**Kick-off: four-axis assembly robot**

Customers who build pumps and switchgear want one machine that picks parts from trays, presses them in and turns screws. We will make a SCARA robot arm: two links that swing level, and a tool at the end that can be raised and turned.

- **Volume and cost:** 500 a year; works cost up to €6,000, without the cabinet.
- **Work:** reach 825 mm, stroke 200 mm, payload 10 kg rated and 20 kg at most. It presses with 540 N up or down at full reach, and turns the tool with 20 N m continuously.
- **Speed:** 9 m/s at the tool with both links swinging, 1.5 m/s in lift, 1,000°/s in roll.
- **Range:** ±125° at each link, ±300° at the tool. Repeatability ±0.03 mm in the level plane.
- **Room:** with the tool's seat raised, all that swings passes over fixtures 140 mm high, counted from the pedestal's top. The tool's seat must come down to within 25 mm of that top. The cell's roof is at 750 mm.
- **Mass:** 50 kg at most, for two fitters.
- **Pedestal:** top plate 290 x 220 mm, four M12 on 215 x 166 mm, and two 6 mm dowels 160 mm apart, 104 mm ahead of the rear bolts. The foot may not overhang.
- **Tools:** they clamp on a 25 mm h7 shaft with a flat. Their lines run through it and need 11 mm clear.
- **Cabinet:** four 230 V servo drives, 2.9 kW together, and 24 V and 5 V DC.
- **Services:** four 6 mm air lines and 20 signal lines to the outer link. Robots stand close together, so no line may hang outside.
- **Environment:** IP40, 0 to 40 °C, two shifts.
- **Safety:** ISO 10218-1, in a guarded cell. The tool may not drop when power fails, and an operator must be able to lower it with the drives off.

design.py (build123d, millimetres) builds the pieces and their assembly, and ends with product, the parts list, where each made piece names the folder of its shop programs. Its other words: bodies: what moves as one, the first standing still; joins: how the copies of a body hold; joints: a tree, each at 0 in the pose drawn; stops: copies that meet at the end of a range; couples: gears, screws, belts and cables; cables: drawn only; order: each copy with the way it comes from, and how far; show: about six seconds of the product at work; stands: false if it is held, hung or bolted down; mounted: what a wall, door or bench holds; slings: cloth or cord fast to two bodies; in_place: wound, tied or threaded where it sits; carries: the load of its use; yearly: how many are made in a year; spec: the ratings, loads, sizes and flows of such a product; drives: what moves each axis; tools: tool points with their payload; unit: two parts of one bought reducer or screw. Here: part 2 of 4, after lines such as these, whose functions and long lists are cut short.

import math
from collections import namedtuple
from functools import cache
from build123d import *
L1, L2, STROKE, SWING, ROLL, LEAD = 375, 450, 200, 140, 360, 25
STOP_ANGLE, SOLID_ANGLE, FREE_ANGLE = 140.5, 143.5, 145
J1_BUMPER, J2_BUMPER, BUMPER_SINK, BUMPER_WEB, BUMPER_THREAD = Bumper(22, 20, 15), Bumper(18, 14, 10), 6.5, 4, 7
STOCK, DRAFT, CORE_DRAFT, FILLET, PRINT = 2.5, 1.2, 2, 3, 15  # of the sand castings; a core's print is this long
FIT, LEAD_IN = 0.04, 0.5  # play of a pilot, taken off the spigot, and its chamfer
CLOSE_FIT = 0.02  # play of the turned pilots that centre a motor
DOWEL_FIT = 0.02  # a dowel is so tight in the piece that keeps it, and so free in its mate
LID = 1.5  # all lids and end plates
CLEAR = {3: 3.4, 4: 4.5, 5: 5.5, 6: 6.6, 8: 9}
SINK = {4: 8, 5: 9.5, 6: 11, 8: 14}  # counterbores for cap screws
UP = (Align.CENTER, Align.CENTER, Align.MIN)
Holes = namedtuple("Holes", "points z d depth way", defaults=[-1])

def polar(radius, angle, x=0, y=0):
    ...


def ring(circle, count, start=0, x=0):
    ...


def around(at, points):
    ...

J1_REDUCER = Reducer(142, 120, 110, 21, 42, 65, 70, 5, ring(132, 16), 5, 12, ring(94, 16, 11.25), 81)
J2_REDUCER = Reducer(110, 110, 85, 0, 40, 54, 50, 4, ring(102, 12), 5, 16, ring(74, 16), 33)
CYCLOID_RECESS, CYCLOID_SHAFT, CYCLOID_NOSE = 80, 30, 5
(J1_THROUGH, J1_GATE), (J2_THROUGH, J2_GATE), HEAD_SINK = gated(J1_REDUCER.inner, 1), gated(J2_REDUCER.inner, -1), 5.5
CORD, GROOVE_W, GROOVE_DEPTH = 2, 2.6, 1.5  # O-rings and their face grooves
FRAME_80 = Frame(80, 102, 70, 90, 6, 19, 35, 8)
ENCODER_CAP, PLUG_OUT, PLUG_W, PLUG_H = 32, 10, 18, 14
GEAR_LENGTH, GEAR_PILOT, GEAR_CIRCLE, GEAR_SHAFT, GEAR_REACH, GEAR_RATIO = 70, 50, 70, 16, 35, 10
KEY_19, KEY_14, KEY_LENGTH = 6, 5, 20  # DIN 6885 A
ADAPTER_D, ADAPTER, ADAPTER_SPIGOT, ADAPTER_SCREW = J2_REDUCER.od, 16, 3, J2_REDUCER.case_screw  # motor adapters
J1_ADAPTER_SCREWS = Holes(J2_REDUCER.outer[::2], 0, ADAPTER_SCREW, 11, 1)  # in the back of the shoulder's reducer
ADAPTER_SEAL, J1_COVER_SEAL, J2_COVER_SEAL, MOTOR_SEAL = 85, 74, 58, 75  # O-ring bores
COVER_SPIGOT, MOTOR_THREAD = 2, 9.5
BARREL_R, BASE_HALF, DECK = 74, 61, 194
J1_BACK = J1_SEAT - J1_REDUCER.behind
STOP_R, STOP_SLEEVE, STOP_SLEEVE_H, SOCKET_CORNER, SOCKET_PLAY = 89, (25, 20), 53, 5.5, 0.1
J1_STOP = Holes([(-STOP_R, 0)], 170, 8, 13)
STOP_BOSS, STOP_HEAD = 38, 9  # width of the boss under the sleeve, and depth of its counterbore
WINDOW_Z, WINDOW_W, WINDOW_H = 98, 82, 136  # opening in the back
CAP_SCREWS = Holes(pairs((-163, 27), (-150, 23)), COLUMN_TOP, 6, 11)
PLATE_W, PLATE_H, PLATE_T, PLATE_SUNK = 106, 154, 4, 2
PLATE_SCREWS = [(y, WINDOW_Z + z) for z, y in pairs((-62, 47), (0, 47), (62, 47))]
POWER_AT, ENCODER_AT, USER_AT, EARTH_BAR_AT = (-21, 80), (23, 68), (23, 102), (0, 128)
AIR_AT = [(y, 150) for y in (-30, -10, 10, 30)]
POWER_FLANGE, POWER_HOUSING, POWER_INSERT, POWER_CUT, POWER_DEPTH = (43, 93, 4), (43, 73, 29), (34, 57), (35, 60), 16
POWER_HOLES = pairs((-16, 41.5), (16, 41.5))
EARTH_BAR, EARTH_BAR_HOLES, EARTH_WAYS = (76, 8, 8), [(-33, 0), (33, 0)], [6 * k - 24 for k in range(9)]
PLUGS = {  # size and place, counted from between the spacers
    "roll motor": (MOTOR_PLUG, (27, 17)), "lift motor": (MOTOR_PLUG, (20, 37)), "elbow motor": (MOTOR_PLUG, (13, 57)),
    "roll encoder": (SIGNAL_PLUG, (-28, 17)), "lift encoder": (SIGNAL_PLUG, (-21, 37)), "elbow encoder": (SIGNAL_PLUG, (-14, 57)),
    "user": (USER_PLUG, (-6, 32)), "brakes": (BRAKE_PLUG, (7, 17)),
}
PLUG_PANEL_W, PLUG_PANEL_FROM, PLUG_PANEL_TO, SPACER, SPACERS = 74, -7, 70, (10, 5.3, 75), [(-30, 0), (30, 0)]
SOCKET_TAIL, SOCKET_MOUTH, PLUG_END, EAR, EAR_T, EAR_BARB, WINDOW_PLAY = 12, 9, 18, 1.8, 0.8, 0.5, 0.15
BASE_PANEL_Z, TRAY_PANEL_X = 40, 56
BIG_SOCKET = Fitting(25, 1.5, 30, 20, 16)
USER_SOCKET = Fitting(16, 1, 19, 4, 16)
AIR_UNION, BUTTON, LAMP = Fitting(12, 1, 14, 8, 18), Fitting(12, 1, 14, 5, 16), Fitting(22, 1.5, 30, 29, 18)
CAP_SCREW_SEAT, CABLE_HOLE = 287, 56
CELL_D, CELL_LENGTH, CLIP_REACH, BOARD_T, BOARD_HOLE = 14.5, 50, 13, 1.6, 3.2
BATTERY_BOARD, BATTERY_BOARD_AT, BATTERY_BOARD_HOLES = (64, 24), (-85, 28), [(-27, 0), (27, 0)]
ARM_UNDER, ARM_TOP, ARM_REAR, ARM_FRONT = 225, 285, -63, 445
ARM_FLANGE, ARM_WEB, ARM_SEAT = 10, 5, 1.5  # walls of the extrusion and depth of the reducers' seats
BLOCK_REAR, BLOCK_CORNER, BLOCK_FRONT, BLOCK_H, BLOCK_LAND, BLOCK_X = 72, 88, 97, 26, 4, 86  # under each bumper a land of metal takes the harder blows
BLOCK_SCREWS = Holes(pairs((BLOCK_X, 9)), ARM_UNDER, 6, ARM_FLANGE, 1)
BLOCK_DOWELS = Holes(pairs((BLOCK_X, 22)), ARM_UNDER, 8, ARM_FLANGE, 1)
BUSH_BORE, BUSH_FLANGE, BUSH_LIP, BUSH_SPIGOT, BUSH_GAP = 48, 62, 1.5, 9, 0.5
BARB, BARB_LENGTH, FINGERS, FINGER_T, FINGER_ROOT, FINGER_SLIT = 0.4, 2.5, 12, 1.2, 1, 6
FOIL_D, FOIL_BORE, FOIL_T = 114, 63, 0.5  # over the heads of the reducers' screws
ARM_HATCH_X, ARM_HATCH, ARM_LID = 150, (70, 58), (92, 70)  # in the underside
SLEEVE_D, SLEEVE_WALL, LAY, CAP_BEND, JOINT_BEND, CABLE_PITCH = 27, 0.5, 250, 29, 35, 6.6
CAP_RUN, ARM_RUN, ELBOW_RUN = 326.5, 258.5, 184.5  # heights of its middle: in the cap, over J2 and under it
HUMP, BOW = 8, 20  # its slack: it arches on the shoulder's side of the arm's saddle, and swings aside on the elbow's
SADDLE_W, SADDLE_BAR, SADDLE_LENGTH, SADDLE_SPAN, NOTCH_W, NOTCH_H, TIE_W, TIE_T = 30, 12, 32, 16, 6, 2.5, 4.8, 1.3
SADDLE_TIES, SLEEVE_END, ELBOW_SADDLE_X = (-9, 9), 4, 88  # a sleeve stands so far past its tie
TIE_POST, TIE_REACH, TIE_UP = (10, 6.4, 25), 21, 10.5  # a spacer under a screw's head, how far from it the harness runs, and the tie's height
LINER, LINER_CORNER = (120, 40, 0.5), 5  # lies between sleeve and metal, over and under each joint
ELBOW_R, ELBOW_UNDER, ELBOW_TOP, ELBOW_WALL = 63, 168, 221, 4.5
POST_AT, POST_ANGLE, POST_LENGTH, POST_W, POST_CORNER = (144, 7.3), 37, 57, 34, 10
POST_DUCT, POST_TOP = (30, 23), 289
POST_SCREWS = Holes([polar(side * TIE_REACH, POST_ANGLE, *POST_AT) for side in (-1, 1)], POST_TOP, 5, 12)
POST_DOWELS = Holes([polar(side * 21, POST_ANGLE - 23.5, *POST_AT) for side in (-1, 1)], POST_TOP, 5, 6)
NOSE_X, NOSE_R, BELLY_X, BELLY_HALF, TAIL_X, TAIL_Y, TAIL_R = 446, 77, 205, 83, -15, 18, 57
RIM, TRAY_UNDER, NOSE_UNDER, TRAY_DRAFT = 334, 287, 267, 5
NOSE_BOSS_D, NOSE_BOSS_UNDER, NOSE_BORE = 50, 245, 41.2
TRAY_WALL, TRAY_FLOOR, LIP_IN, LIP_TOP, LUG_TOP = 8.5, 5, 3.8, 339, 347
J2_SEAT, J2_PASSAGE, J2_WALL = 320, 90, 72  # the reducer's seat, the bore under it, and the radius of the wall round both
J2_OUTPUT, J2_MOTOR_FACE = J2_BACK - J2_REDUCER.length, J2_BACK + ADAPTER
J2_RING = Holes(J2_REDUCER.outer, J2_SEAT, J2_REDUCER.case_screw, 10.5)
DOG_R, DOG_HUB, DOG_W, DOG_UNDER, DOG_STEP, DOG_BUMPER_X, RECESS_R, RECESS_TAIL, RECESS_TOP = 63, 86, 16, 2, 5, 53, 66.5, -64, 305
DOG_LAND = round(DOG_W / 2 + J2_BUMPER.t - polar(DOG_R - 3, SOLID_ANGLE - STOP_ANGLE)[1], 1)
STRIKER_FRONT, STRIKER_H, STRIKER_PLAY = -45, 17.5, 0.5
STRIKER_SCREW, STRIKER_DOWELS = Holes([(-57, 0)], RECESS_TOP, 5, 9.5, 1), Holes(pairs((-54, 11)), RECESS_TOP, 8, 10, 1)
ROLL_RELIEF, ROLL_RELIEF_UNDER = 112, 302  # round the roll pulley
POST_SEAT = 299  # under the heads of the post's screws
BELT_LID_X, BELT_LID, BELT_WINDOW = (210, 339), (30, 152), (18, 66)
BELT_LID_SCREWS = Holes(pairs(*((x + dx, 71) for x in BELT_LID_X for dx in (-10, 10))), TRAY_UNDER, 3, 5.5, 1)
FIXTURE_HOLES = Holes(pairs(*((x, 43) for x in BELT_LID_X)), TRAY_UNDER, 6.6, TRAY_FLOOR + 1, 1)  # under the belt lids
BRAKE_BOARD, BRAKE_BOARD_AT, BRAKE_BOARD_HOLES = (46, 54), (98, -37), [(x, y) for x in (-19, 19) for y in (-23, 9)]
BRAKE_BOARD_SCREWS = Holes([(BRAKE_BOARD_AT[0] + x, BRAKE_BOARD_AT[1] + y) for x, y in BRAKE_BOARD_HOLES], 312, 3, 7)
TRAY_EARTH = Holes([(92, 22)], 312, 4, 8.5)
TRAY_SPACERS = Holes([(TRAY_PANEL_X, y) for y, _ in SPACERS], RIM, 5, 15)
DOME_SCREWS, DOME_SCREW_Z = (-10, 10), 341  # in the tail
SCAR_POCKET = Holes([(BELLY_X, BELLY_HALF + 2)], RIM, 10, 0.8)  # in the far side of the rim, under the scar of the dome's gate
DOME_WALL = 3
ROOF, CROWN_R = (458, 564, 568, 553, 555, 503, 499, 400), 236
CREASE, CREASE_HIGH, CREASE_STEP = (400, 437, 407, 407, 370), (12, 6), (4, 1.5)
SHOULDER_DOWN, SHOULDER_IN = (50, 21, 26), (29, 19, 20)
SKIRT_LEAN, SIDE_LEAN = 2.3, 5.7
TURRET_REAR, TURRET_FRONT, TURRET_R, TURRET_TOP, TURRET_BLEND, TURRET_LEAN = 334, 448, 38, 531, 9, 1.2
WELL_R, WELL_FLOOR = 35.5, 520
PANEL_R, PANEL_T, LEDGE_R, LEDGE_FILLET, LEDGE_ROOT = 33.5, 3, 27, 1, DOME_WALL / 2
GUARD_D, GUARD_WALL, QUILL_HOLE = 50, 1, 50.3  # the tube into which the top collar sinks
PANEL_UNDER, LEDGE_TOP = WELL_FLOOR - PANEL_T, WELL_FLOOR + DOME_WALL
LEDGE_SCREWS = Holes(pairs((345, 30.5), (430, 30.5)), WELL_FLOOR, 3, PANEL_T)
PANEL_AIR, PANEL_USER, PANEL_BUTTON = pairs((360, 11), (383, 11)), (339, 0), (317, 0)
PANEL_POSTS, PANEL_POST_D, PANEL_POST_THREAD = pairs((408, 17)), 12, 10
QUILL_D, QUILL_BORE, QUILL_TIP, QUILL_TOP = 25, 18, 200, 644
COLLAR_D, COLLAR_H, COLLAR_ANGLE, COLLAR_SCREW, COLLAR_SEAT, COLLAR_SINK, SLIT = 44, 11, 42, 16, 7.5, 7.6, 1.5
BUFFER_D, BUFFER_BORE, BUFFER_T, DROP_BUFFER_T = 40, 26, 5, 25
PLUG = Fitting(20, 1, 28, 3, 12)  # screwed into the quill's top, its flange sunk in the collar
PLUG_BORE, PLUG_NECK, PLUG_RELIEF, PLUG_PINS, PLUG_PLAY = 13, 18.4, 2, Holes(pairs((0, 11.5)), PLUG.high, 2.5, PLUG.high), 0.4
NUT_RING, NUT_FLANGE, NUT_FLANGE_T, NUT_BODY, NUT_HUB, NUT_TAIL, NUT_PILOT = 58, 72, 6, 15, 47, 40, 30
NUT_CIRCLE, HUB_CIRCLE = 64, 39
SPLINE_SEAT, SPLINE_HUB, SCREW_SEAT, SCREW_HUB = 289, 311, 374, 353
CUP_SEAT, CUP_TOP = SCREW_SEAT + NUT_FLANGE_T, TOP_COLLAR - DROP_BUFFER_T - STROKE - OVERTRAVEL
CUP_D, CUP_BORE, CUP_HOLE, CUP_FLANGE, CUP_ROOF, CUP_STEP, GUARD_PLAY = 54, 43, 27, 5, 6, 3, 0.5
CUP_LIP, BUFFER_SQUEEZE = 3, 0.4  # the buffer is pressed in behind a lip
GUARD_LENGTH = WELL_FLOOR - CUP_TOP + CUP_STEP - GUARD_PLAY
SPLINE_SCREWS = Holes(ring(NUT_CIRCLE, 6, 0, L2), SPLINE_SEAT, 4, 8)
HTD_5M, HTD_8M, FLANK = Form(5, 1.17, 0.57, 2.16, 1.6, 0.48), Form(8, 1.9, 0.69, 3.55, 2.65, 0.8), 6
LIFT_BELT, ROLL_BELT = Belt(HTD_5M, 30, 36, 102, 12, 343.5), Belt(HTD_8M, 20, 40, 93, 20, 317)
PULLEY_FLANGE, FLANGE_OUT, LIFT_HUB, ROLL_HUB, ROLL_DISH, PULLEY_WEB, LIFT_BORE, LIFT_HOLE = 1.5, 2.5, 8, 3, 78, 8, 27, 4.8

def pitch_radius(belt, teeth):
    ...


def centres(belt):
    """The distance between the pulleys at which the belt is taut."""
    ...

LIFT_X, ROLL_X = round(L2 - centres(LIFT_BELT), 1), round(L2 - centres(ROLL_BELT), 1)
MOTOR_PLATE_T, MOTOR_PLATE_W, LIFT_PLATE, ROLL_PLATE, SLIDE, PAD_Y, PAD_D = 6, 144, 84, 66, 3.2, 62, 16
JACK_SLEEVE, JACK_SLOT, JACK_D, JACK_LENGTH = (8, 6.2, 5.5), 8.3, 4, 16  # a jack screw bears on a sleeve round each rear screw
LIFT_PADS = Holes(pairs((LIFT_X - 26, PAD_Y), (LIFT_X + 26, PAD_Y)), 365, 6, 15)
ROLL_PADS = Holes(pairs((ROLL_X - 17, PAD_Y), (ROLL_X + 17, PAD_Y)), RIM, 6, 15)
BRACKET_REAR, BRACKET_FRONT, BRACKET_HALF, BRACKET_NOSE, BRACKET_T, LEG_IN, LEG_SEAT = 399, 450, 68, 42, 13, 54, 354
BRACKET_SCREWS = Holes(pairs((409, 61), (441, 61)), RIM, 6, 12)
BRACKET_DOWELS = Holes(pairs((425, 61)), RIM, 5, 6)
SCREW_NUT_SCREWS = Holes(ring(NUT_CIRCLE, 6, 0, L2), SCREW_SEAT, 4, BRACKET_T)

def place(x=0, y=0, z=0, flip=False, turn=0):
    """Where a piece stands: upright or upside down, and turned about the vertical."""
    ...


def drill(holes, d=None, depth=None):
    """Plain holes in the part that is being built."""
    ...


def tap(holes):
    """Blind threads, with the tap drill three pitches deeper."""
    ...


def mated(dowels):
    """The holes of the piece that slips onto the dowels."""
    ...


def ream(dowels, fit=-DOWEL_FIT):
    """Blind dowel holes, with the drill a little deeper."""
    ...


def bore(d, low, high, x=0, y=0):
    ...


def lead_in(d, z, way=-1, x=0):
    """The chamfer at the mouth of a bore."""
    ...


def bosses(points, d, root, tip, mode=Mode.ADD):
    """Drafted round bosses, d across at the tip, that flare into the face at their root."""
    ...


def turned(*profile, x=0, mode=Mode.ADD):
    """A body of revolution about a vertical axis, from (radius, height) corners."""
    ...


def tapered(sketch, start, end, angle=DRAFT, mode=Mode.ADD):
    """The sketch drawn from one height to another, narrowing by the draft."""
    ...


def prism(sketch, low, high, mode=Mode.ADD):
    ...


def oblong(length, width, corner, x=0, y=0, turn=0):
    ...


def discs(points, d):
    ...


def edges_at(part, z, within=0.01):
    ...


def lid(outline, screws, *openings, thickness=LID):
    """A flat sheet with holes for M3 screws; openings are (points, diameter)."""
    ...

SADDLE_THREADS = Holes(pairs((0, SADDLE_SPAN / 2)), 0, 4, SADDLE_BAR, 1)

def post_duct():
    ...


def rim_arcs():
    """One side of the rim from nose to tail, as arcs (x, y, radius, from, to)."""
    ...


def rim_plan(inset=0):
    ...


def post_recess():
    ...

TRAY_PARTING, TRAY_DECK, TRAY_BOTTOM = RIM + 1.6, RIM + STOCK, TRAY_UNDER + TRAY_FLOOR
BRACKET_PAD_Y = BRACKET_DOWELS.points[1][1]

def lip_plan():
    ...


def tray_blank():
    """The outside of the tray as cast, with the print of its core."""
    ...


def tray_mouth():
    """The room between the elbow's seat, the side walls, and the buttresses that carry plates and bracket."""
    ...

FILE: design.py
@cache
def tray_room():
    """The cored inside of the tray, with the two bores through which the core stands in its prints."""
    floor = TRAY_BOTTOM
    with BuildPart() as room:
        tapered(tray_mouth(), TRAY_DECK, floor, CORE_DRAFT)
        fillet(edges_at(room, floor), FILLET)
        with BuildSketch(Plane.XZ) as well:  # in the chin, round the spline nut's seat
            Polygon(
                *[(L2 + r, z) for r, z in ((NUT_FLANGE / 2 + 3, floor + 1), (NUT_FLANGE / 2 + 4, NOSE_UNDER + 7), (BRACKET_PAD_Y - 10, NOSE_UNDER + 7), (BRACKET_PAD_Y - 9, floor + 1))],
                align=None,
            )
            fillet(well.vertices().group_by(Axis.Y)[0], 4)
        revolve(well.sketch, Axis((L2, 0, 0), (0, 0, 1)))
        bosses(BRAKE_BOARD_SCREWS.points, 7, floor, BRAKE_BOARD_SCREWS.z + STOCK, Mode.SUBTRACT)
        bosses(TRAY_EARTH.points, 9, floor, TRAY_EARTH.z + STOCK, Mode.SUBTRACT)
        tapered(oblong(POST_LENGTH + 6, POST_W + 4, 10, *POST_AT, POST_ANGLE), floor - 1, POST_SEAT + STOCK, 10, Mode.SUBTRACT)
        for x in (ROLL_PADS.points[0][0], LIFT_PADS.points[0][0], LIFT_PADS.points[2][0], 375):  # cross ribs, under the roll belt
            tapered(oblong(7, 170, 2.5, x), floor - 1, floor + 5, 10, Mode.SUBTRACT)
        for side in (-1, 1):  # ribs from the elbow's seat along the floor, and ledges for the belt lids' screws
            tapered(oblong(128, 8, 3, 110, side * 47, side * 12), floor - 1, floor + 13, 5, Mode.SUBTRACT)
            tapered(oblong(190, 20, 5, 267, side * 73), floor - 1, floor + 5, 20, Mode.SUBTRACT)
        with BuildPart():  # inside the lip, and round the lift plate's pillars up into the print
            tapered(lip_plan(), LIP_TOP, TRAY_DECK, CORE_DRAFT)
            tapered(lip_plan(), LIP_TOP, LIFT_PADS.z + PRINT, CORE_DRAFT)
            bosses(LIFT_PADS.points, PAD_D - 2.5, TRAY_DECK - FILLET, LIFT_PADS.z + STOCK, Mode.SUBTRACT)
        seat, passage = J2_REDUCER.od / 2 - STOCK, J2_PASSAGE / 2 - STOCK
        turned(
            (0, TRAY_UNDER - PRINT), (passage - 1.2, TRAY_UNDER - PRINT), (passage + 0.5, J2_SEAT + STOCK),
            (seat - 0.5, J2_SEAT + STOCK), (seat + 0.5, LIP_TOP), (0, LIP_TOP),
        )
        seat, passage, step = NUT_RING / 2 - STOCK, NOSE_BORE / 2 - STOCK, SPLINE_SEAT - NUT_BODY - 1 + STOCK
        turned(
            (0, NOSE_BOSS_UNDER - PRINT), (passage - 1.2, NOSE_BOSS_UNDER - PRINT), (passage + 0.7, step), (seat, step),
            (seat + 0.6, floor + 1), (0, floor + 1), x=L2,
        )
    return room.part


def stop_recess(inset=0):
    """The room in which the elbow's dog swings, and at whose tail the striker stands."""
    with BuildSketch() as recess:
        Circle(RECESS_R - inset)
        split(bisect_by=Plane.YZ.offset(RECESS_TAIL + inset))
        fillet(recess.vertices().filter_by(lambda v: abs(v.Y) > 1), 12)
    return recess.sketch


def belt_windows():
    return [oblong(*BELT_WINDOW, 7, x) for x in BELT_LID_X]


def rim_seats():
    """The milled seats of roll plate and nut bracket, as (from, to, width)."""
    roll = [((ROLL_X - 40, y), (ROLL_X + 28, y), 20) for y in (-PAD_Y - 1, PAD_Y + 1)]
    return roll + [((BRACKET_REAR - 8, y), (BRACKET_FRONT + 1, y), 16) for y in (-BRACKET_PAD_Y, BRACKET_PAD_Y)]


def make_tray():
    with BuildPart() as tray:
        add(tray_blank())
        add(tray_room(), mode=Mode.SUBTRACT)
        with BuildPart(mode=Mode.SUBTRACT):  # the step that takes the dome
            prism(rim_plan(-5), RIM, LUG_TOP + 1)
            prism(rim_plan(LIP_IN), RIM, LUG_TOP + 1, Mode.SUBTRACT)
        drill(SCAR_POCKET)
        bore(J2_REDUCER.od, J2_SEAT, LUG_TOP)
        bore(J2_PASSAGE, TRAY_UNDER, J2_SEAT)
        lead_in(J2_REDUCER.od, TRAY_DECK)
        bore(ROLL_RELIEF, ROLL_RELIEF_UNDER, LIP_TOP, L2)
        bore(NUT_FLANGE + 12, SPLINE_SEAT, SPLINE_SEAT + 6, L2)
        bore(NUT_RING, SPLINE_SEAT - NUT_BODY - 1, SPLINE_SEAT, L2)
        bore(NOSE_BORE, NOSE_BOSS_UNDER, SPLINE_SEAT, L2)
        lead_in(NUT_RING, SPLINE_SEAT, -1, L2)
        for (x0, y), (x1, _), d in rim_seats():
            prism(oblong(x1 - x0 + d, d, d / 2 - 0.01, (x0 + x1) / 2, y), RIM, LIP_TOP, Mode.SUBTRACT)
        for holes, d in ((LIFT_PADS, 20), (BRAKE_BOARD_SCREWS, 12), (TRAY_EARTH, 12), (TRAY_SPACERS, 12)):
            drill(holes._replace(way=1), d, STOCK + 0.5)
        for holes in (J2_RING, SPLINE_SCREWS, ROLL_PADS, LIFT_PADS, BRAKE_BOARD_SCREWS, BRACKET_SCREWS, BELT_LID_SCREWS, TRAY_EARTH, TRAY_SPACERS, STRIKER_SCREW):
            tap(holes)
        drill(FIXTURE_HOLES)
        ream(BRACKET_DOWELS)
        ream(STRIKER_DOWELS)
        ream(mated(POST_DOWELS), DOWEL_FIT)
        drill(Holes(POST_SCREWS.points, POST_SEAT, SINK[6], STOCK + 1, 1))
        drill(Holes(POST_SCREWS.points, POST_SEAT, CLEAR[5], POST_SEAT - TRAY_UNDER))
        prism(post_recess(), TRAY_UNDER, POST_TOP, Mode.SUBTRACT)
        prism(post_duct(), TRAY_UNDER, POST_SEAT + STOCK + 1, Mode.SUBTRACT)
        prism(stop_recess(), TRAY_UNDER, RECESS_TOP, Mode.SUBTRACT)
        for window in belt_windows():
            prism(window, TRAY_UNDER, TRAY_UNDER + TRAY_FLOOR + 1, Mode.SUBTRACT)
        with Locations([Location((TAIL_X - TAIL_R, y, DOME_SCREW_Z), (0, 90, 0)) for y in DOME_SCREWS]):
            Cylinder(2, 17, align=UP, mode=Mode.SUBTRACT)
    return tray.part


def make_belt_lid():
    return lid(oblong(*BELT_LID, 3), [(x - BELT_LID_X[0], y) for x, y in BELT_LID_SCREWS.points[:4]])


def bezier(values, t):
    n = len(values) - 1
    return sum(math.comb(n, k) * t**k * (1 - t) ** (n - k) * value for k, value in enumerate(values))


def rim_stations(count=40):
    """Evenly spaced places on one side of the rim, as (x, y, outward angle)."""
    arcs = rim_arcs()
    lengths = [r * math.radians(end - start) for _, _, r, start, end in arcs]
    for k in range(count + 1):
        s = (sum(lengths) + TAIL_Y) * k / count
        for (x, y, r, start, end), length in zip(arcs, lengths):
            if s <= length:
                angle = start + (end - start) * s / length
                yield *polar(r, angle, x, y), angle
                break
            s -= length
        else:
            yield TAIL_X - TAIL_R, TAIL_Y - s, 180


def dome_profile(x, y, angle, wall):
    """The dome's section from one place on the rim up to the turret: skirt, crease, side, shoulder, roof, blend, turret."""
    skirt, side, turret = (math.tan(math.radians(lean)) for lean in (SKIRT_LEAN, SIDE_LEAN, TURRET_LEAN))
    along = lambda u: (u - TAIL_X + TAIL_R) / (NOSE_X + NOSE_R - TAIL_X + TAIL_R)
    inward = lambda inset: polar(-inset - wall, angle, x, y)

    def roof(u, v):
        slope = bezier(ROOF, along(u + 0.5)) - bezier(ROOF, along(u - 0.5))
        return bezier(ROOF, along(u)) - v * v / (2 * CROWN_R) - wall * math.hypot(1, slope, v / CROWN_R)

    t = along(x)
    low = bezier(CREASE, t)
    high = low + bezier(CREASE_HIGH, t)
    step = (low - RIM) * skirt + bezier(CREASE_STEP, t)
    corner = step
    for _ in range(12):
        corner = step + (roof(*inward(corner)) - high) * side
    down, reach = bezier(SHOULDER_DOWN, t) - wall, bezier(SHOULDER_IN, t) - wall
    insets = (corner - down * side, corner, corner + reach)
    drop = roof(*inward(insets[0])) - roof(*inward(corner)) + down
    shoulder = [(*(p := inward(bezier(insets, k / 6))), roof(*p) - drop * (1 - k / 6) ** 2) for k in range(7)]

    u, v, _ = shoulder[-1]
    centre = min(max(u, TURRET_REAR), TURRET_FRONT)
    outward = lambda r: polar(r, math.degrees(math.atan2(v, u - centre)), centre)
    top, start = TURRET_TOP - wall, math.hypot(u - centre, v)
    height = top - roof(*outward(TURRET_R - wall))
    rise = TURRET_BLEND * math.tanh(0.6 * height / TURRET_BLEND)
    foot = TURRET_R - wall + height * turret
    radii = (foot + 0.7 * TURRET_BLEND + wall, foot, foot - rise * turret)
    top_face = [(*(p := outward(start + (radii[0] - start) * k / 8)), roof(*p)) for k in range(9)]
    blend = [(*(p := outward(bezier(radii, k / 4))), roof(*p) + rise * (k / 4) ** 2) for k in range(5)]

    crease = [(*inward((low - RIM) * skirt), low), (*inward(step), high)]
    return [[(*inward(0), RIM), crease[0]], crease, [crease[1], shoulder[0]], shoulder, top_face, blend, [blend[-1], (*outward(TURRET_R - wall), top)]]


@cache
def dome_body(wall=0):
    """The dome as a solid, lofted band by band through closed curves; with a wall, the room inside it."""
    profiles = [dome_profile(*station, wall) for station in rim_stations()]

    def curve(band, level):
        side = [profile[band][level] for profile in profiles]
        points = side + [(x, -y, z) for x, y, z in side[-2:0:-1]]
        return Wire([Edge.make_spline(points, periodic=True, parameters=list(range(len(points) + 1)))])

    bands = [[curve(band, level) for level in range(len(levels))] for band, levels in enumerate(profiles[0])]
    faces = [face for curves in bands for face in Shell.make_loft(curves, ruled=len(curves) == 2).faces()]
    return Solid(Shell([Face(bands[0][0]), *faces, Face(bands[-1][-1])])).fix()


def turret_plan(radius):
    with BuildSketch() as plan:
        with Locations(((TURRET_REAR + TURRET_FRONT) / 2, 0)):
            SlotCenterToCenter(TURRET_FRONT - TURRET_REAR, 2 * radius)
    return plan.sketch


@cache
def dome_skin(wall=0):
    """The dome's body with the well sunk into the turret."""
    floor = LEDGE_TOP - wall
    with BuildPart() as well:
        tapered(turret_plan(WELL_R + wall), TURRET_TOP + 5, floor)
        fillet(edges_at(well, floor), LEDGE_FILLET)
    with BuildPart() as skin:
        add(dome_body(wall))
        add(well.part, mode=Mode.SUBTRACT)
        if wall:  # where the ledge's underside meets the turret's wall and the roof
            fillet(edges_at(skin, floor).filter_by(GeomType.BSPLINE), LEDGE_ROOT)
        else:
            fillet(edges_at(skin, TURRET_TOP), LEDGE_FILLET)
    return skin.part


def make_dome():
    """Lifts off over the port panel and the top collar, with every line left in place."""
    with BuildPart() as dome:
        add(dome_skin())
        add(dome_skin(DOME_WALL), mode=Mode.SUBTRACT)
        prism(turret_plan(LEDGE_R), WELL_FLOOR - 1, LEDGE_TOP + 1, Mode.SUBTRACT)
        drill(LEDGE_SCREWS._replace(way=1), CLEAR[LEDGE_SCREWS.d], DOME_WALL)
        with Locations([Location((TAIL_X - TAIL_R - 1, y, DOME_SCREW_Z), (0, 90, 0)) for y in DOME_SCREWS]):
            Cylinder(CLEAR[4] / 2, DOME_WALL + 3, align=UP, mode=Mode.SUBTRACT)
    return dome.part


def make_port_panel():
    """Stands on its posts under the dome's ledge; the top collar sinks through it."""
    fittings = [(PANEL_AIR, AIR_UNION), ([PANEL_BUTTON], BUTTON), ([PANEL_USER], USER_SOCKET)]
    openings = [(points, fitting.d + 0.4) for points, fitting in fittings] + [(PANEL_POSTS, CLEAR[5]), ([(L2, 0)], QUILL_HOLE)]
    return lid(turret_plan(PANEL_R), [], *openings, (LEDGE_SCREWS.points, LEDGE_SCREWS.d), thickness=PANEL_T)


POST_HEIGHT = PANEL_UNDER - SCREW_SEAT


def make_panel_post():
    with BuildPart() as post:
        Cylinder(PANEL_POST_D / 2, POST_HEIGHT, align=UP)
        chamfer(post.edges().filter_by(GeomType.CIRCLE), LEAD_IN)
        tap(Holes([(0, 0)], 0, 5, PANEL_POST_THREAD, 1))
        tap(Holes([(0, 0)], POST_HEIGHT, 5, PANEL_POST_THREAD))
    return post.part


# ---------------------------------------------------------------- J1 and J2: adapters, covers, stops, cable guides


def disc(d, low, high):
    """A turned disc with both edges chamfered."""
    r = d / 2
    turned((0, low), (r - LEAD_IN, low), (r, low + LEAD_IN), (r, high - LEAD_IN), (r - LEAD_IN, high), (0, high))


def seal_groove(seal, low):
    with BuildSketch() as groove:
        Circle((seal + CORD + GROOVE_W) / 2)
        Circle((seal + CORD - GROOVE_W) / 2, mode=Mode.SUBTRACT)
    prism(groove.sketch, low, low + GROOVE_DEPTH, Mode.SUBTRACT)


MOTOR_THREADS = Holes(ring(FRAME_80.circle, 4, 45), -ADAPTER, FRAME_80.screw, MOTOR_THREAD, 1)  # blind, so that no grease passes


def motor_adapter(screws):
    """Its spigot centres it in the reducer's case, whose back is z = 0. It takes an 80 mm servo flange from below."""
    with BuildPart() as flange:
        disc(ADAPTER_D, -ADAPTER, 0)
        disc(CYCLOID_RECESS - CLOSE_FIT, -1, ADAPTER_SPIGOT)
        bore(FRAME_80.pilot, -ADAPTER, ADAPTER_SPIGOT)
        lead_in(FRAME_80.pilot, -ADAPTER, 1)
        seal_groove(MOTOR_SEAL, -ADAPTER)
        seal_groove(ADAPTER_SEAL, -GROOVE_DEPTH)
        tap(MOTOR_THREADS)
        drill(Holes(screws, 0, CLEAR[ADAPTER_SCREW], ADAPTER))
    return flange.part


def make_shoulder_adapter():
    return motor_adapter(J1_ADAPTER_SCREWS.points)


def make_elbow_adapter():
    return motor_adapter(J2_REDUCER.outer)


J1_OUTPUT = J1_BACK + J1_REDUCER.length
J1_COVER, J2_COVER = ARM_UNDER + ARM_SEAT - J1_OUTPUT, J2_OUTPUT - ARM_TOP + ARM_SEAT
DOG_TOP, DOG_BUMPER_Z = DOG_STEP + J2_BUMPER.h, DOG_STEP + J2_BUMPER.h / 2


def cover(size, thickness, seal, gate):
    """Shuts the reducer's grease in, and centres the inner arm on its output face, z = 0. The screws under the boss's gate hold it alone."""
    disc(size.hub - FIT, 0, thickness)
    disc(size.pilot - FIT, -COVER_SPIGOT, 1)
    seal_groove(seal, 0)
    drill(Holes(size.inner, thickness, CLEAR[size.screw], thickness))
    drill(Holes(gate, thickness, SINK[size.screw], HEAD_SINK))


def make_shoulder_cover():
    with BuildPart() as disc_cover:
        cover(J1_REDUCER, J1_COVER, J1_COVER_SEAL, J1_GATE)
    return disc_cover.part


def dog_plan():
    with BuildSketch() as plan:
        Rectangle(DOG_R + 1, 2 * DOG_LAND, align=(Align.MIN, Align.CENTER))
        Circle(DOG_R, mode=Mode.INTERSECT)
        Circle(DOG_HUB / 2)
        corners = lambda: plan.vertices().filter_by(lambda v: abs(v.Y) > 1).sort_by(Axis.X)
        fillet(corners()[-2:], 3)
        fillet(corners()[:2], 7)
    return plan.sketch


BUMPER_CUT = 10  # the width of the cut that makes a bumper's seat on the dog
DOG_SEATS = [((DOG_R + BUMPER_CUT, y), (DOG_BUMPER_X - J2_BUMPER.w / 2, y)) for y in (-(DOG_W + BUMPER_CUT) / 2, (DOG_W + BUMPER_CUT) / 2)]
DOG_BUMPERS = [Location((DOG_BUMPER_X, side * DOG_W / 2, DOG_BUMPER_Z), (-90 * side, 0, 0)) for side in (1, -1)]


def make_elbow_cover():
    """Carries the elbow's stop dog, so that a blow passes through all sixteen output screws."""
    with BuildPart() as dog_cover:
        prism(dog_plan(), DOG_UNDER, DOG_TOP)
        cover(J2_REDUCER, J2_COVER, J2_COVER_SEAL, J2_GATE)
        for (x0, y), (x1, _) in DOG_SEATS:
            prism(oblong(x0 - x1 + BUMPER_CUT, BUMPER_CUT, BUMPER_CUT / 2 - 0.01, (x0 + x1) / 2, y), DOG_STEP, J2_COVER, Mode.SUBTRACT)
        with Locations(DOG_BUMPERS[0]):
            Cylinder(1.5, DOG_W, align=(Align.CENTER, Align.CENTER, Align.MAX), mode=Mode.SUBTRACT)
    return dog_cover.part


def striker_plan():
    """Its flanks meet the dog's bumpers face to face."""
    apex = -(DOG_W / 2 + J2_BUMPER.t) / math.sin(math.radians(STOP_ANGLE))
    with BuildSketch() as plan:
        Polygon((apex, 0), polar(RECESS_R, STOP_ANGLE, apex), polar(RECESS_R, -STOP_ANGLE, apex), align=None)
        add(stop_recess(STRIKER_PLAY), mode=Mode.INTERSECT)
        split(bisect_by=Plane.YZ.offset(STRIKER_FRONT), keep=Keep.BOTTOM)
        fillet(plan.vertices().sort_by(Axis.X)[-4:], 1)
    return plan.sketch


STRIKER_HOLE = Holes(STRIKER_SCREW.points, 0, SINK[STRIKER_SCREW.d], HEAD_SINK, 1)
STRIKER_PINS = Holes(STRIKER_DOWELS.points, 0, STRIKER_DOWELS.d + DOWEL_FIT, STRIKER_H, 1)


def make_striker():
    """Takes the dog's blow in place of the casting, to which two dowels pass it."""
    with BuildPart() as striker:
        prism(striker_plan(), 0, STRIKER_H)
        drill(STRIKER_HOLE)
        drill(STRIKER_HOLE, CLEAR[STRIKER_SCREW.d], STRIKER_H)
        drill(STRIKER_PINS)
    return striker.part


def block_flank(x, swing, gap=0):
    """A point of the stop block's flank: when J1 has swung so far, the flank lies along the sleeve's, with a gap between them."""
    angle = math.radians(180 - swing)
    return x, (x * math.sin(angle) - STOP_SLEEVE[1] / 2 - gap) / math.cos(angle)


def block_plan(land):
    """Of the bumpers' seats, or of the land that stands out under them."""
    rear, front = (block_flank(x, STOP_ANGLE, J1_BUMPER.t) for x in (BLOCK_REAR, BLOCK_FRONT))
    side = [block_flank(BLOCK_REAR, SOLID_ANGLE), block_flank(BLOCK_CORNER, SOLID_ANGLE), front] if land else [rear, front]
    with BuildSketch() as plan:
        Polygon(*[(x, -y) for x, y in side], *side[::-1], align=None)
        fillet(plan.vertices(), 2)
    return plan.sketch


BLOCK_HOLES = Holes(BLOCK_SCREWS.points, 0, SINK[6], 15, 1)
BLOCK_PINS = Holes(BLOCK_DOWELS.points, BLOCK_H, BLOCK_DOWELS.d + DOWEL_FIT, BLOCK_H)
BLOCK_SEAT = polar(STOP_SLEEVE[1] / 2 + J1_BUMPER.t, 90 - STOP_ANGLE, *polar(STOP_R, 180 - STOP_ANGLE))
BLOCK_BUMPERS = [
    place(BLOCK_SEAT[0], side * BLOCK_SEAT[1], BLOCK_LAND + J1_BUMPER.h / 2, turn=side * (180 - STOP_ANGLE)) * Rot(-90 * side, 0, 0) for side in (-1, 1)
]


def make_stop_block():
    """Two dowels pass the blow to the arm. A bumper sits in the step at each end."""
    with BuildPart() as block:
        prism(block_plan(True), 0, BLOCK_LAND)
        prism(block_plan(False), BLOCK_LAND, BLOCK_H)
        drill(BLOCK_HOLES)
        drill(BLOCK_HOLES, CLEAR[6], BLOCK_H)
        drill(BLOCK_PINS)
        with Locations([at * place(flip=True) for at in BLOCK_BUMPERS]):
            Cylinder(1.5, BUMPER_THREAD, align=UP, mode=Mode.SUBTRACT)
            Cylinder(1.25, BUMPER_THREAD + 1.5, align=UP, mode=Mode.SUBTRACT)
    return block.part


def bumper(size):
    """Cast polyurethane, 60 Shore D. Its screw's head lies deeper than it is ever crushed."""
    with BuildPart() as pad:
        Box(*size, align=UP)
        bore(CLEAR[3], 0, size.t)
        bore(BUMPER_SINK, BUMPER_WEB, size.t)
    return pad.part


def make_stop_bumper():
    return bumper(J1_BUMPER)


def make_dog_bumper():
    return bumper(J2_BUMPER)


SLEEVE_FOOT = DECK - J1_STOP.z + 1


def sleeve_foot():
    return oblong(*[size - SOCKET_PLAY for size in STOP_SLEEVE], SOCKET_CORNER + 0.5)


def make_stop_sleeve():
    """Stands 24 deep in a milled socket of the deck, which clocks it and takes the stop block's blow; its bolt only holds it down."""
    with BuildPart() as sleeve:
        prism(sleeve_foot(), 0, SLEEVE_FOOT)
        chamfer(edges_at(sleeve, 0), LEAD_IN)
        with Locations((0, 0, SLEEVE_FOOT)):
            Box(*STOP_SLEEVE, STOP_SLEEVE_H - SLEEVE_FOOT, align=UP)
        bore(CLEAR[J1_STOP.d], 0, STOP_SLEEVE_H)
        bore(SINK[J1_STOP.d], STOP_SLEEVE_H - STOP_HEAD, STOP_SLEEVE_H)
    return sleeve.part


def bush_profile():
    """Flange on z = 0. Below it the skirt, whose barb springs out behind the arm's wall; above it the spigot, which turns in the housing's bore."""
    r, seat, flange, neck = BUSH_BORE / 2, CABLE_HOLE / 2 - 0.05, BUSH_FLANGE / 2, -ARM_FLANGE - 0.3
    barb, end, spigot, finger = CABLE_HOLE / 2 + BARB, neck - BARB_LENGTH, CABLE_HOLE / 2 - BUSH_GAP, seat - FINGER_T
    skirt = [(seat - 0.3, end), (barb, neck - 0.4), (barb, neck), (seat, neck), (seat, 0), (flange, 0)]
    top = [(flange, BUSH_LIP), (spigot, BUSH_LIP), (spigot, BUSH_SPIGOT - LEAD_IN), (spigot - LEAD_IN, BUSH_SPIGOT)]
    inside = [(r + 1.5, BUSH_SPIGOT), (r, BUSH_SPIGOT - 1.5), (r, 1 - FINGER_ROOT), (r + 1, -FINGER_ROOT), (finger, -FINGER_ROOT), (finger, end)]
    return skirt, top, inside


def make_cable_bush():
    """Lines the harness's way through a joint, and shuts the gap. Its skirt is slit into fingers that a thumb pushes in."""
    skirt, top, inside = bush_profile()
    with BuildPart() as bush:
        turned(*skirt, *top, *inside)
        with Locations((0, 0, -FINGER_ROOT)), PolarLocations(CABLE_HOLE / 2, FINGERS):
            Box(2 * FINGER_SLIT, FINGER_SLIT, 2 * ARM_FLANGE, align=(Align.CENTER, Align.CENTER, Align.MAX), mode=Mode.SUBTRACT)
    return bush.part


def make_access_foil():
    """Self-adhesive; it shuts the counterbores of a reducer's screws."""
    return tube(FOIL_D, FOIL_BORE, FOIL_T)


def make_cable_saddle():
    """Lies under the harness, along x; a cable tie passes through each notch."""
    with BuildPart() as saddle:
        Box(SADDLE_LENGTH, SADDLE_W, SADDLE_BAR, align=UP)
        with Locations([(x, 0) for x in SADDLE_TIES]):
            Box(NOTCH_W, SADDLE_W, NOTCH_H, align=UP, mode=Mode.SUBTRACT)
        drill(SADDLE_THREADS)
    return saddle.part


def make_liner():
    """Self-adhesive film, on which the sleeve slides."""
    return lid(oblong(*LINER[:2], LINER_CORNER), [], thickness=LINER[2])


# The middle of the harness: its corners from the cap's tie to the arm's saddle, and from there to the elbow's
COLUMN_RUN = (CAP_SCREWS.points[-1][0], CAP_SCREWS.points[-1][1] - TIE_REACH)
SADDLE_RUN, ELBOW_SADDLE_RUN = (lid_face + SADDLE_BAR + SLEEVE_D / 2 for lid_face in (ARM_UNDER, ELBOW_UNDER))

SHOULDER_CORNERS = [
    (*COLUMN_RUN, CAP_RUN), (0, 0, CAP_RUN), (0, 0, SADDLE_RUN),
    *[(x, 0, SADDLE_RUN + up) for x, up in ((48, 0), (76, HUMP), (100, HUMP), (128, 0))],
]
ELBOW_CORNERS = [
    (176, 0, SADDLE_RUN), (216, BOW, ARM_RUN), (266, BOW, ARM_RUN), (306, 0, ARM_RUN),
    (L1, 0, ARM_RUN), (L1, 0, ELBOW_RUN), (L1 + 41, 0, ELBOW_RUN), (L1 + 67, 0, ELBOW_SADDLE_RUN),
]


def harness_way(*corners):
    radii = [CAP_BEND if corner == SHOULDER_CORNERS[0] else JOINT_BEND for corner in corners[1:-1]]
    with BuildLine() as way:
        FilletPolyline(*corners, radius=radii)
    return way.wire()


def braided_sleeve(*corners):
    """Greased inside, so that the cores slide in it."""
    way = harness_way(*corners)
    with BuildPart() as sleeve:
        with BuildSketch(Plane(way @ 0, z_dir=way % 0)) as section:
            Circle(SLEEVE_D / 2)
            Circle(SLEEVE_D / 2 - SLEEVE_WALL, mode=Mode.SUBTRACT)
        sweep(section.sketch, way)
    return sleeve.part


def make_shoulder_sleeve():
    ends = (*COLUMN_RUN, CAP_SCREW_SEAT + TIE_UP - SLEEVE_END), (ARM_HATCH_X + SADDLE_TIES[0] + SLEEVE_END, 0, SADDLE_RUN)
    return braided_sleeve(ends[0], *SHOULDER_CORNERS, ends[1])


def make_elbow_sleeve():
    ends = (ARM_HATCH_X + SADDLE_TIES[1] - SLEEVE_END, 0, SADDLE_RUN), (L1 + ELBOW_SADDLE_X + SADDLE_TIES[1] + SLEEVE_END, 0, ELBOW_SADDLE_RUN)
    return braided_sleeve(ends[0], *ELBOW_CORNERS, ends[1])


# ---------------------------------------------------------------- J3 and J4: plates, pulleys, bracket, collars


def plate_slots(pads, x):
    """The rear pair is wider, for the jack screws' sleeves."""
    with BuildSketch() as slots:
        for points, width in ((pads.points[:2], JACK_SLOT), (pads.points[2:], CLEAR[6])):
            with Locations([(u - x, v) for u, v in points]):
                SlotOverall(width + 2 * SLIDE, width)
    return slots.sketch


def jack_threads(length, pads, x):
    """From the plate's rear edge into each rear slot, as (mouth, depth)."""
    return [((-length / 2, v, MOTOR_PLATE_T / 2), u - x + length / 2 - SLIDE - JACK_SLOT / 2) for u, v in pads.points[:2]]


def motor_plate(length, pads, x, pilot, holes):
    """Two jack screws draw it back along its slots to tension the belt."""
    with BuildPart() as plate:
        prism(oblong(length, MOTOR_PLATE_W, 5), 0, MOTOR_PLATE_T)
        prism(plate_slots(pads, x), 0, MOTOR_PLATE_T, Mode.SUBTRACT)
        bore(pilot + 0.3, 0, MOTOR_PLATE_T)
        drill(holes)
        for mouth, depth in jack_threads(length, pads, x):
            with Locations(Location(mouth, (0, 90, 0))):
                Cylinder(JACK_D / 2, depth + SLIDE, align=UP, mode=Mode.SUBTRACT)
    return plate.part


LIFT_PLATE_HOLES = MOTOR_THREADS._replace(z=MOTOR_PLATE_T, depth=MOTOR_PLATE_T, way=-1)
ROLL_PLATE_HOLES = Holes(ring(GEAR_CIRCLE, 4, 45), MOTOR_PLATE_T, CLEAR[5], MOTOR_PLATE_T)


def make_lift_plate():
    return motor_plate(LIFT_PLATE, LIFT_PADS, LIFT_X, FRAME_80.pilot, LIFT_PLATE_HOLES)


def make_roll_plate():
    return motor_plate(ROLL_PLATE, ROLL_PADS, ROLL_X, GEAR_PILOT, ROLL_PLATE_HOLES)


def belt_point(belt, s, out):
    """The point that lies s along the belt, clockwise from where it leaves the motor's pulley, and out from the pitch line."""
    r1, r2, span = pitch_radius(belt, belt.small), pitch_radius(belt, belt.large), centres(belt)
    a = math.asin((r1 - r2) / span)
    run = span * math.cos(a)
    for x, radius, next_x, next_radius, heading, wrap in ((0, r1, span, r2, math.pi / 2 - a, math.pi - 2 * a), (span, r2, 0, r1, a - math.pi / 2, math.pi + 2 * a)):
        if s < run:
            return polar(s, math.degrees(heading) - 90, *polar(radius + out, math.degrees(heading), x))
        s -= run
        if s < next_radius * wrap or next_x == 0:
            return polar(next_radius + out, math.degrees(heading - s / next_radius), next_x)
        s -= next_radius * wrap


def groove_phase(belt, nut):
    """The angle of a groove in which a tooth of the belt lies, on the nut's pulley or on the motor's."""
    teeth = [belt_point(belt, k * belt.form.pitch, 0) for k in range(belt.teeth)]
    x, y = max(teeth) if nut else min(teeth)
    return math.degrees(math.atan2(y, x - nut * centres(belt))) % (360 / (belt.large if nut else belt.small))


def tip_radius(belt, teeth):
    return round(pitch_radius(belt, teeth) - belt.form.land, 2)


def groove_side(belt, teeth):
    """Of a groove that lies along +x: its root, then the ends of its flared flank, and where its rounded crest meets the rim."""
    form, tip = belt.form, tip_radius(belt, teeth)
    middle, along, across = Vector(tip - form.depth + form.root, 0), Vector(polar(1, FLANK)), Vector(polar(1, FLANK + 90))
    beside = middle + across * (form.root + form.crest)
    rise = math.sqrt((tip - form.crest) ** 2 - beside.dot(across) ** 2) - beside.dot(along)
    foot = middle + across * form.root
    return Vector(tip - form.depth, 0), foot, foot + along * rise, (beside + along * rise).normalized() * tip


def toothed(belt, teeth, phase):
    root, foot, neck, crest = groove_side(belt, teeth)
    with BuildSketch() as groove:
        with BuildLine():
            RadiusArc(root, foot, belt.form.root)
            Line(foot, neck)
            RadiusArc(neck, crest, -belt.form.crest)
            Polyline(crest, (crest.X + 2, crest.Y), (crest.X + 2, 0))
            mirror(about=Plane.XZ)
        make_face()
    with BuildSketch() as outline:
        Circle(tip_radius(belt, teeth))
        with PolarLocations(0, teeth, phase):
            add(groove.sketch, mode=Mode.SUBTRACT)
    return outline.sketch


def face_width(belt):
    return belt.width + 2


HUB_SCREWS = ring(HUB_CIRCLE, 6, 30)
ROLL_PULLEY_UNDER, LIFT_PULLEY_UNDER = (belt.z - face_width(belt) / 2 for belt in (ROLL_BELT, LIFT_BELT))
ROLL_WEB, LIFT_PULLEY_H, NUT_PILOT_H = SPLINE_HUB - ROLL_PULLEY_UNDER, SCREW_HUB - LIFT_PULLEY_UNDER, 3


def flange_radius(belt, teeth):
    return tip_radius(belt, teeth) + FLANGE_OUT


def make_roll_pulley():
    """Dished over the spline nut's flange. The belt rests on the flange under its teeth."""
    face = face_width(ROLL_BELT)
    with BuildPart() as pulley:
        prism(toothed(ROLL_BELT, ROLL_BELT.large, groove_phase(ROLL_BELT, True)), 0, face)
        with Locations((0, 0, -PULLEY_FLANGE)):
            Cylinder(flange_radius(ROLL_BELT, ROLL_BELT.large), PULLEY_FLANGE, align=UP)
        bore(ROLL_DISH, -PULLEY_FLANGE, ROLL_WEB)
        bore(ROLL_DISH, ROLL_WEB + PULLEY_WEB, face)
        bore(NUT_PILOT, 0, face)
        lead_in(NUT_PILOT, ROLL_WEB, 1)
        drill(Holes(HUB_SCREWS, face, CLEAR[4], face))
    return pulley.part


def make_lift_pulley():
    """Hangs under the screw nut by its short hub."""
    with BuildPart() as pulley:
        prism(toothed(LIFT_BELT, LIFT_BELT.large, groove_phase(LIFT_BELT, True)), 0, face_width(LIFT_BELT))
        Cylinder(NUT_HUB / 2, LIFT_PULLEY_H, align=UP)
        bore(LIFT_BORE, 0, LIFT_PULLEY_H)
        bore(NUT_PILOT, LIFT_PULLEY_H - NUT_PILOT_H - 0.5, LIFT_PULLEY_H)
        lead_in(NUT_PILOT, LIFT_PULLEY_H)
        drill(Holes(HUB_SCREWS, 0, LIFT_HOLE, LIFT_PULLEY_H, 1))
    return pulley.part


def make_lift_flange():
    """Under the lift pulley, held by its six screws; the belt rests on it."""
    outline = discs([(0, 0)], round(2 * flange_radius(LIFT_BELT, LIFT_BELT.large)))
    return lid(outline, [], (HUB_SCREWS, CLEAR[4]), ([(0, 0)], LIFT_BORE), thickness=PULLEY_FLANGE)


def bracket_plan():
    with BuildSketch() as plan:
        with Locations(((BRACKET_REAR + BRACKET_FRONT) / 2, 0)):
            Rectangle(BRACKET_FRONT - BRACKET_REAR, 2 * BRACKET_HALF)
        with Locations((L2, 0)):
            Circle(BRACKET_NOSE)
        fillet(plan.vertices().filter_by(lambda v: abs(abs(v.Y) - BRACKET_HALF) < 0.01), 4)
        fillet(plan.vertices().filter_by(lambda v: abs(abs(v.Y) - BRACKET_NOSE) < 0.01), 12)
    return plan.sketch


def make_nut_bracket():
    """A bridge over the roll pulley that carries the screw nut in line with the spline nut."""
    with BuildPart() as bracket:
        prism(bracket_plan(), RIM, SCREW_SEAT)
        with Locations((L2, 0, RIM)):
            Box(150, 2 * LEG_IN, SCREW_SEAT - BRACKET_T - RIM, align=UP, mode=Mode.SUBTRACT)
        bore(NUT_RING, RIM, SCREW_SEAT, L2)
        lead_in(NUT_RING, SCREW_SEAT, -1, L2)
        drill(SCREW_NUT_SCREWS)
        drill(Holes(PANEL_POSTS, SCREW_SEAT, CLEAR[5], BRACKET_T))
        drill(Holes(BRACKET_SCREWS.points, SCREW_SEAT, SINK[6], SCREW_SEAT - LEG_SEAT))
        drill(Holes(BRACKET_SCREWS.points, RIM, CLEAR[6], LEG_SEAT - RIM, 1))
        ream(mated(BRACKET_DOWELS), DOWEL_FIT)
    return bracket.part


def make_stop_collar():
    """Slit along +x; the clamp screw enters from -y. The recess in its top takes the quill plug's flange."""
    with BuildPart() as collar:
        disc(COLLAR_D, 0, COLLAR_H)
        bore(QUILL_D, 0, COLLAR_H)
        bore(PLUG.head + PLUG_PLAY, COLLAR_H - PLUG.high, COLLAR_H)
        lead_in(QUILL_D, 0, 1)
        Box(COLLAR_D, SLIT, COLLAR_H, align=(Align.MIN, Align.CENTER, Align.MIN), mode=Mode.SUBTRACT)
        for d, y, turn in ((COLLAR_SINK, -COLLAR_SEAT, 90), (CLEAR[4], 0, 90), (4, 0, -90)):
            with Locations(Location((COLLAR_SCREW, y, COLLAR_H / 2), (turn, 0, 0))):
                Cylinder(d / 2, COLLAR_D / 2, align=UP, mode=Mode.SUBTRACT)
    return collar.part


def tube(outer, inner, height):
    with BuildPart() as tube:
        Cylinder(outer / 2, height, align=UP)
        bore(inner, 0, height)
    return tube.part


def plug_profile():
    """From the thread's tip to the flange's top; the flange bears on z = 0."""
    r, neck, rim = PLUG.d / 2, PLUG_NECK / 2, PLUG.head / 2
    return [(neck, -PLUG.length), (r, r - neck - PLUG.length), (r, -PLUG_RELIEF), (neck, -PLUG_RELIEF), (neck, 0), (rim, 0), (rim, PLUG.high)]


def make_quill_plug():
    """Keeps the top collar on the quill if the load falls onto the stop. The tool's lines pass through it; a pin spanner drives it."""
    with BuildPart() as plug:
        turned((PLUG_BORE / 2, -PLUG.length), *plug_profile(), (PLUG_BORE / 2, PLUG.high))
        drill(PLUG_PINS)
    return plug.part


def cup_profile():
    """Outside from the top down, and inside from the foot up; it stands on z = 0, clear of the turning nut."""
    top, spigot, relief = CUP_TOP - CUP_SEAT, GUARD_D / 2 - GUARD_WALL - GUARD_PLAY, NUT_HUB / 2 + 1
    lip, seat = top + CUP_LIP, (BUFFER_D - BUFFER_SQUEEZE) / 2
    outside = [
        (spigot - LEAD_IN, lip), (spigot, lip - LEAD_IN), (spigot, top - CUP_STEP), (CUP_D / 2, top - CUP_STEP), (CUP_D / 2, CUP_FLANGE),
        (NUT_FLANGE / 2, CUP_FLANGE), (NUT_FLANGE / 2, 0),
    ]
    inside = [
        (relief, 0), (relief, 1), (CUP_BORE / 2, 1), (CUP_BORE / 2, top - CUP_ROOF), (CUP_HOLE / 2, top - CUP_ROOF), (CUP_HOLE / 2, top),
        (seat, top), (seat, lip - LEAD_IN), (seat + LEAD_IN, lip),
    ]
    return outside, inside


CUP_HOLES = Holes(ring(NUT_CIRCLE, 6), CUP_FLANGE, CLEAR[4], CUP_FLANGE)


def make_stop_cup():
    """Covers the screw nut, carries the top collar's buffer, and shuts the foot of the quill guard."""
    outside, inside = cup_profile()
    with BuildPart() as cup:
        turned(*outside, *inside)
        drill(CUP_HOLES)
    return cup.part


def make_quill_guard():
    return tube(GUARD_D, GUARD_D - 2 * GUARD_WALL, GUARD_LENGTH)


def make_quill_buffer():
    return tube(BUFFER_D, BUFFER_BORE, BUFFER_T)


def make_drop_buffer():
    """Cast polyurethane, 90 Shore A. It sits in the stop cup, round the quill, and has room to bulge in the guard."""
    return tube(BUFFER_D, BUFFER_BORE, DROP_BUFFER_T)


# ---------------------------------------------------------------- connector plate and boards


POWER_SCREWS, EARTH_BAR_SCREWS = around(POWER_AT, POWER_HOLES), around(EARTH_BAR_AT, EARTH_BAR_HOLES)
PLATE_TAPPED = Holes(around((0, -WINDOW_Z), POWER_SCREWS + EARTH_BAR_SCREWS), PLATE_T, 4, PLATE_T)
PLATE_SPACERS = Holes(around((0, BASE_PANEL_Z - WINDOW_Z), SPACERS), PLATE_T, 5, PLATE_T)


def make_connector_plate():
    holes = [(PLATE_SCREWS, CLEAR[4]), ([ENCODER_AT], BIG_SOCKET.d + 0.4), ([USER_AT], USER_SOCKET.d + 0.4), (AIR_AT, AIR_UNION.d + 0.4)]
    with BuildPart() as plate:
        prism(oblong(PLATE_W, PLATE_H, 4), 0, PLATE_T)
        prism(oblong(*POWER_CUT, 2, POWER_AT[0], POWER_AT[1] - WINDOW_Z), 0, PLATE_T, Mode.SUBTRACT)
        for points, d in holes:
            drill(Holes(around((0, -WINDOW_Z), points), PLATE_T, d, PLATE_T))
        drill(PLATE_TAPPED)
        drill(PLATE_SPACERS)
    return plate.part


def make_plug_panel():
    """A window takes each socket, with its two ears."""
    with BuildPart() as panel:
        prism(oblong(PLUG_PANEL_W, PLUG_PANEL_TO - PLUG_PANEL_FROM, 4, 0, (PLUG_PANEL_FROM + PLUG_PANEL_TO) / 2), 0, LID)
        drill(Holes(SPACERS, LID, CLEAR[5], LID))
        for (across, along), at in PLUGS.values():
            prism(oblong(across + 2 * WINDOW_PLAY, along + 2 * (EAR + WINDOW_PLAY), 0.3, *at), 0, LID, Mode.SUBTRACT)
    return panel.part


def make_battery_board():
    return lid(oblong(*BATTERY_BOARD, 2), [], (BATTERY_BOARD_HOLES, BOARD_HOLE), thickness=BOARD_T)


def make_brake_board():
    return lid(oblong(*BRAKE_BOARD, 2), [], (BRAKE_BOARD_HOLES, BOARD_HOLE), thickness=BOARD_T)


# ---------------------------------------------------------------- bought units


def race(radius, z):
    """The corners of a V-shaped raceway, from below."""
    return [(radius, z - 3), (radius - 3, z), (radius, z + 3)]


SHAFT_END = FRAME_80.reach - ADAPTER  # past the reducer's back


def key_width(shaft):
    return KEY_19 if shaft > 17 else KEY_14


def key_floor(shaft):
    """How far the floor of the shaft's keyway lies from its axis."""
    return shaft / 2 - key_width(shaft) / 2 - 0.5


def hub_keyway(shaft, low, high):
    with Locations((0, 0, low)):
        Box(key_floor(shaft) + key_width(shaft) + 0.3, key_width(shaft), high - low, align=(Align.MIN, Align.CENTER, Align.MIN), mode=Mode.SUBTRACT)


CYCLOID_WALL, CYCLOID_END = 12, 44  # from the case's back: its end wall, and the input shaft's end
CYCLOID_RACE = 7  # from the flange's front to the output bearing


def make_cycloid_case(size, *threaded):
    """Ring of pins and outer race, with its back on z = 0."""
    rim, inner, recess, shaft = (size.od - FIT) / 2, size.hub / 2 + 0.1, CYCLOID_RECESS / 2, (CYCLOID_SHAFT + 2 * FIT) / 2
    back = [(size.body / 2, 0), (size.body / 2, size.behind), (rim, size.behind)] if size.behind else [(rim, 0)]
    with BuildPart() as case:
        turned(
            (shaft, ADAPTER_SPIGOT + 0.5), (recess, ADAPTER_SPIGOT + 0.5), (recess, 0), *back, (rim, size.ring - 0.5), (rim - 0.5, size.ring),
            (inner, size.ring), *race(inner, size.ring - CYCLOID_RACE)[::-1], (inner, CYCLOID_WALL), (shaft, CYCLOID_WALL),
        )
        drill(Holes(size.outer, size.ring, CLEAR[size.case_screw], size.ring - size.behind))
        for holes in threaded:
            drill(holes)
    return case.part


def make_cycloid_output(size):
    """Output flange and carrier."""
    hub, pilot, cams, face, low = size.hub / 2, size.pilot / 2, CYCLOID_SHAFT / 2 + 2 + FIT, size.length, CYCLOID_WALL + 0.4
    with BuildPart() as output:
        turned(
            (cams, low), (hub, low), *race(hub, size.ring - CYCLOID_RACE), (hub, face - 0.5), (hub - 0.5, face), (pilot, face),
            (pilot, face - COVER_SPIGOT - 1), (0, face - COVER_SPIGOT - 1), (0, CYCLOID_END + 0.4), (cams, CYCLOID_END + 0.4),
        )
        drill(Holes(size.inner, face, size.screw, size.thread))
    return output.part


def make_cycloid_input():
    """The eccentric shaft, in bearings of its own; the motor's keyed shaft slides into it."""
    r, shaft, low = CYCLOID_SHAFT / 2, FRAME_80.shaft / 2, CYCLOID_WALL + 0.4
    with BuildPart() as eccentric:
        turned(
            (shaft + 0.5, -CYCLOID_NOSE), (r, -CYCLOID_NOSE), (r, low), (r + 2, low), (r + 2, CYCLOID_END), (0, CYCLOID_END), (0, SHAFT_END + 1),
            (shaft, SHAFT_END + 1), (shaft, 0.5 - CYCLOID_NOSE),
        )
        hub_keyway(FRAME_80.shaft, -CYCLOID_NOSE, SHAFT_END)
    return eccentric.part


def cap_radius(frame):
    return 0.375 * frame.side


def plug_ends(motor):
    """Where the power plug and the encoder plug end, as (out from the axis, behind the flange)."""
    frame, length, _ = motor
    return [(frame.side / 2 + PLUG_OUT, length - ENCODER_CAP - PLUG_H / 2 - 2), (cap_radius(frame) + PLUG_OUT, length - ENCODER_CAP / 2)]


def rotor_profile(motor, play):
    """Shaft, magnet drum, brake disc and code disc, from the flange rearward; with play, the room in which they turn."""
    frame, cap, gap = motor.frame, ENCODER_CAP - motor.length, 5 * play
    tail, drum = 5 + play, frame.side / 4
    wheel = lambda radius, high, low, shaft=tail: [(shaft, high + gap), (radius + gap, high + gap), (radius + gap, low - gap), (tail, low - gap)]
    magnets = wheel(drum, -14, cap + motor.brake + 12, frame.shaft / 2 + play)
    brake = wheel(drum + 6, cap + 12, cap + 8) if motor.brake else []
    return [*magnets, *brake, *wheel(drum - 2, cap - 10, cap - 11.5), (tail, cap - 15 - play), (0, cap - 15 - play)]


def square_flange(frame):
    with BuildSketch() as flange:
        Rectangle(frame.side, frame.side)
        Circle(frame.corner / 2, mode=Mode.INTERSECT)
    return flange.sketch


def servo_section(motor, low, high):
    """A length of a servo's fixed part, with the flange's face on z = 0 and the plugs toward +x."""
    frame, length, _ = motor
    with BuildPart() as servo:
        prism(square_flange(frame), ENCODER_CAP - length, 0)
        drill(Holes(ring(frame.circle + 8, 4, 45), -frame.flange, 2 * frame.screw + 8, length))
        drill(Holes(ring(frame.circle, 4, 45), 0, CLEAR[frame.screw], frame.flange))
        disc(frame.pilot - CLOSE_FIT, -1, 3)
        disc(2 * cap_radius(frame), -length, ENCODER_CAP - length + 1)
        with Locations([(out, 0, -back) for out, back in plug_ends(motor)]):
            Box(PLUG_OUT + 3, PLUG_W, PLUG_H, align=(Align.MAX, Align.CENTER, Align.CENTER))
        turned((0, 3), (frame.shaft / 2 + 0.04, 3), *rotor_profile(motor, 0.04), mode=Mode.SUBTRACT)
        with Locations((0, 0, low)):
            Box(2 * frame.side, 2 * frame.side, high - low, align=UP, mode=Mode.INTERSECT)
    return servo.part


def make_motor(motor):
    """Stator and end shields with the rotor's bearings."""
    return servo_section(motor, ENCODER_CAP + motor.brake - motor.length, 3)


def make_brake(motor):
    """Springs clamp the rotor's disc until the coil pulls them off."""
    return servo_section(motor, ENCODER_CAP - motor.length, ENCODER_CAP + motor.brake - motor.length)


def make_encoder(motor):
    return servo_section(motor, -motor.length, ENCODER_CAP - motor.length)


def key_place(shaft, reach):
    return Location((key_floor(shaft), 0, reach - 3 - KEY_LENGTH / 2), (0, 90, 0))


def make_key(shaft):
    with BuildPart() as key:
        with BuildSketch():
            SlotOverall(KEY_LENGTH, key_width(shaft))
        extrude(amount=key_width(shaft))
    return key.part


def shaft_thread(frame):
    return Holes([(0, 0)], frame.reach, frame.screw, 14)


def make_rotor(motor):
    frame = motor.frame
    with BuildPart() as rotor:
        turned((0, frame.reach), (frame.shaft / 2 - 0.5, frame.reach), (frame.shaft / 2, frame.reach - 0.5), *rotor_profile(motor, 0))
        add(key_place(frame.shaft, frame.reach) * make_key(frame.shaft), mode=Mode.SUBTRACT)
        drill(shaft_thread(frame))
    return rotor.part
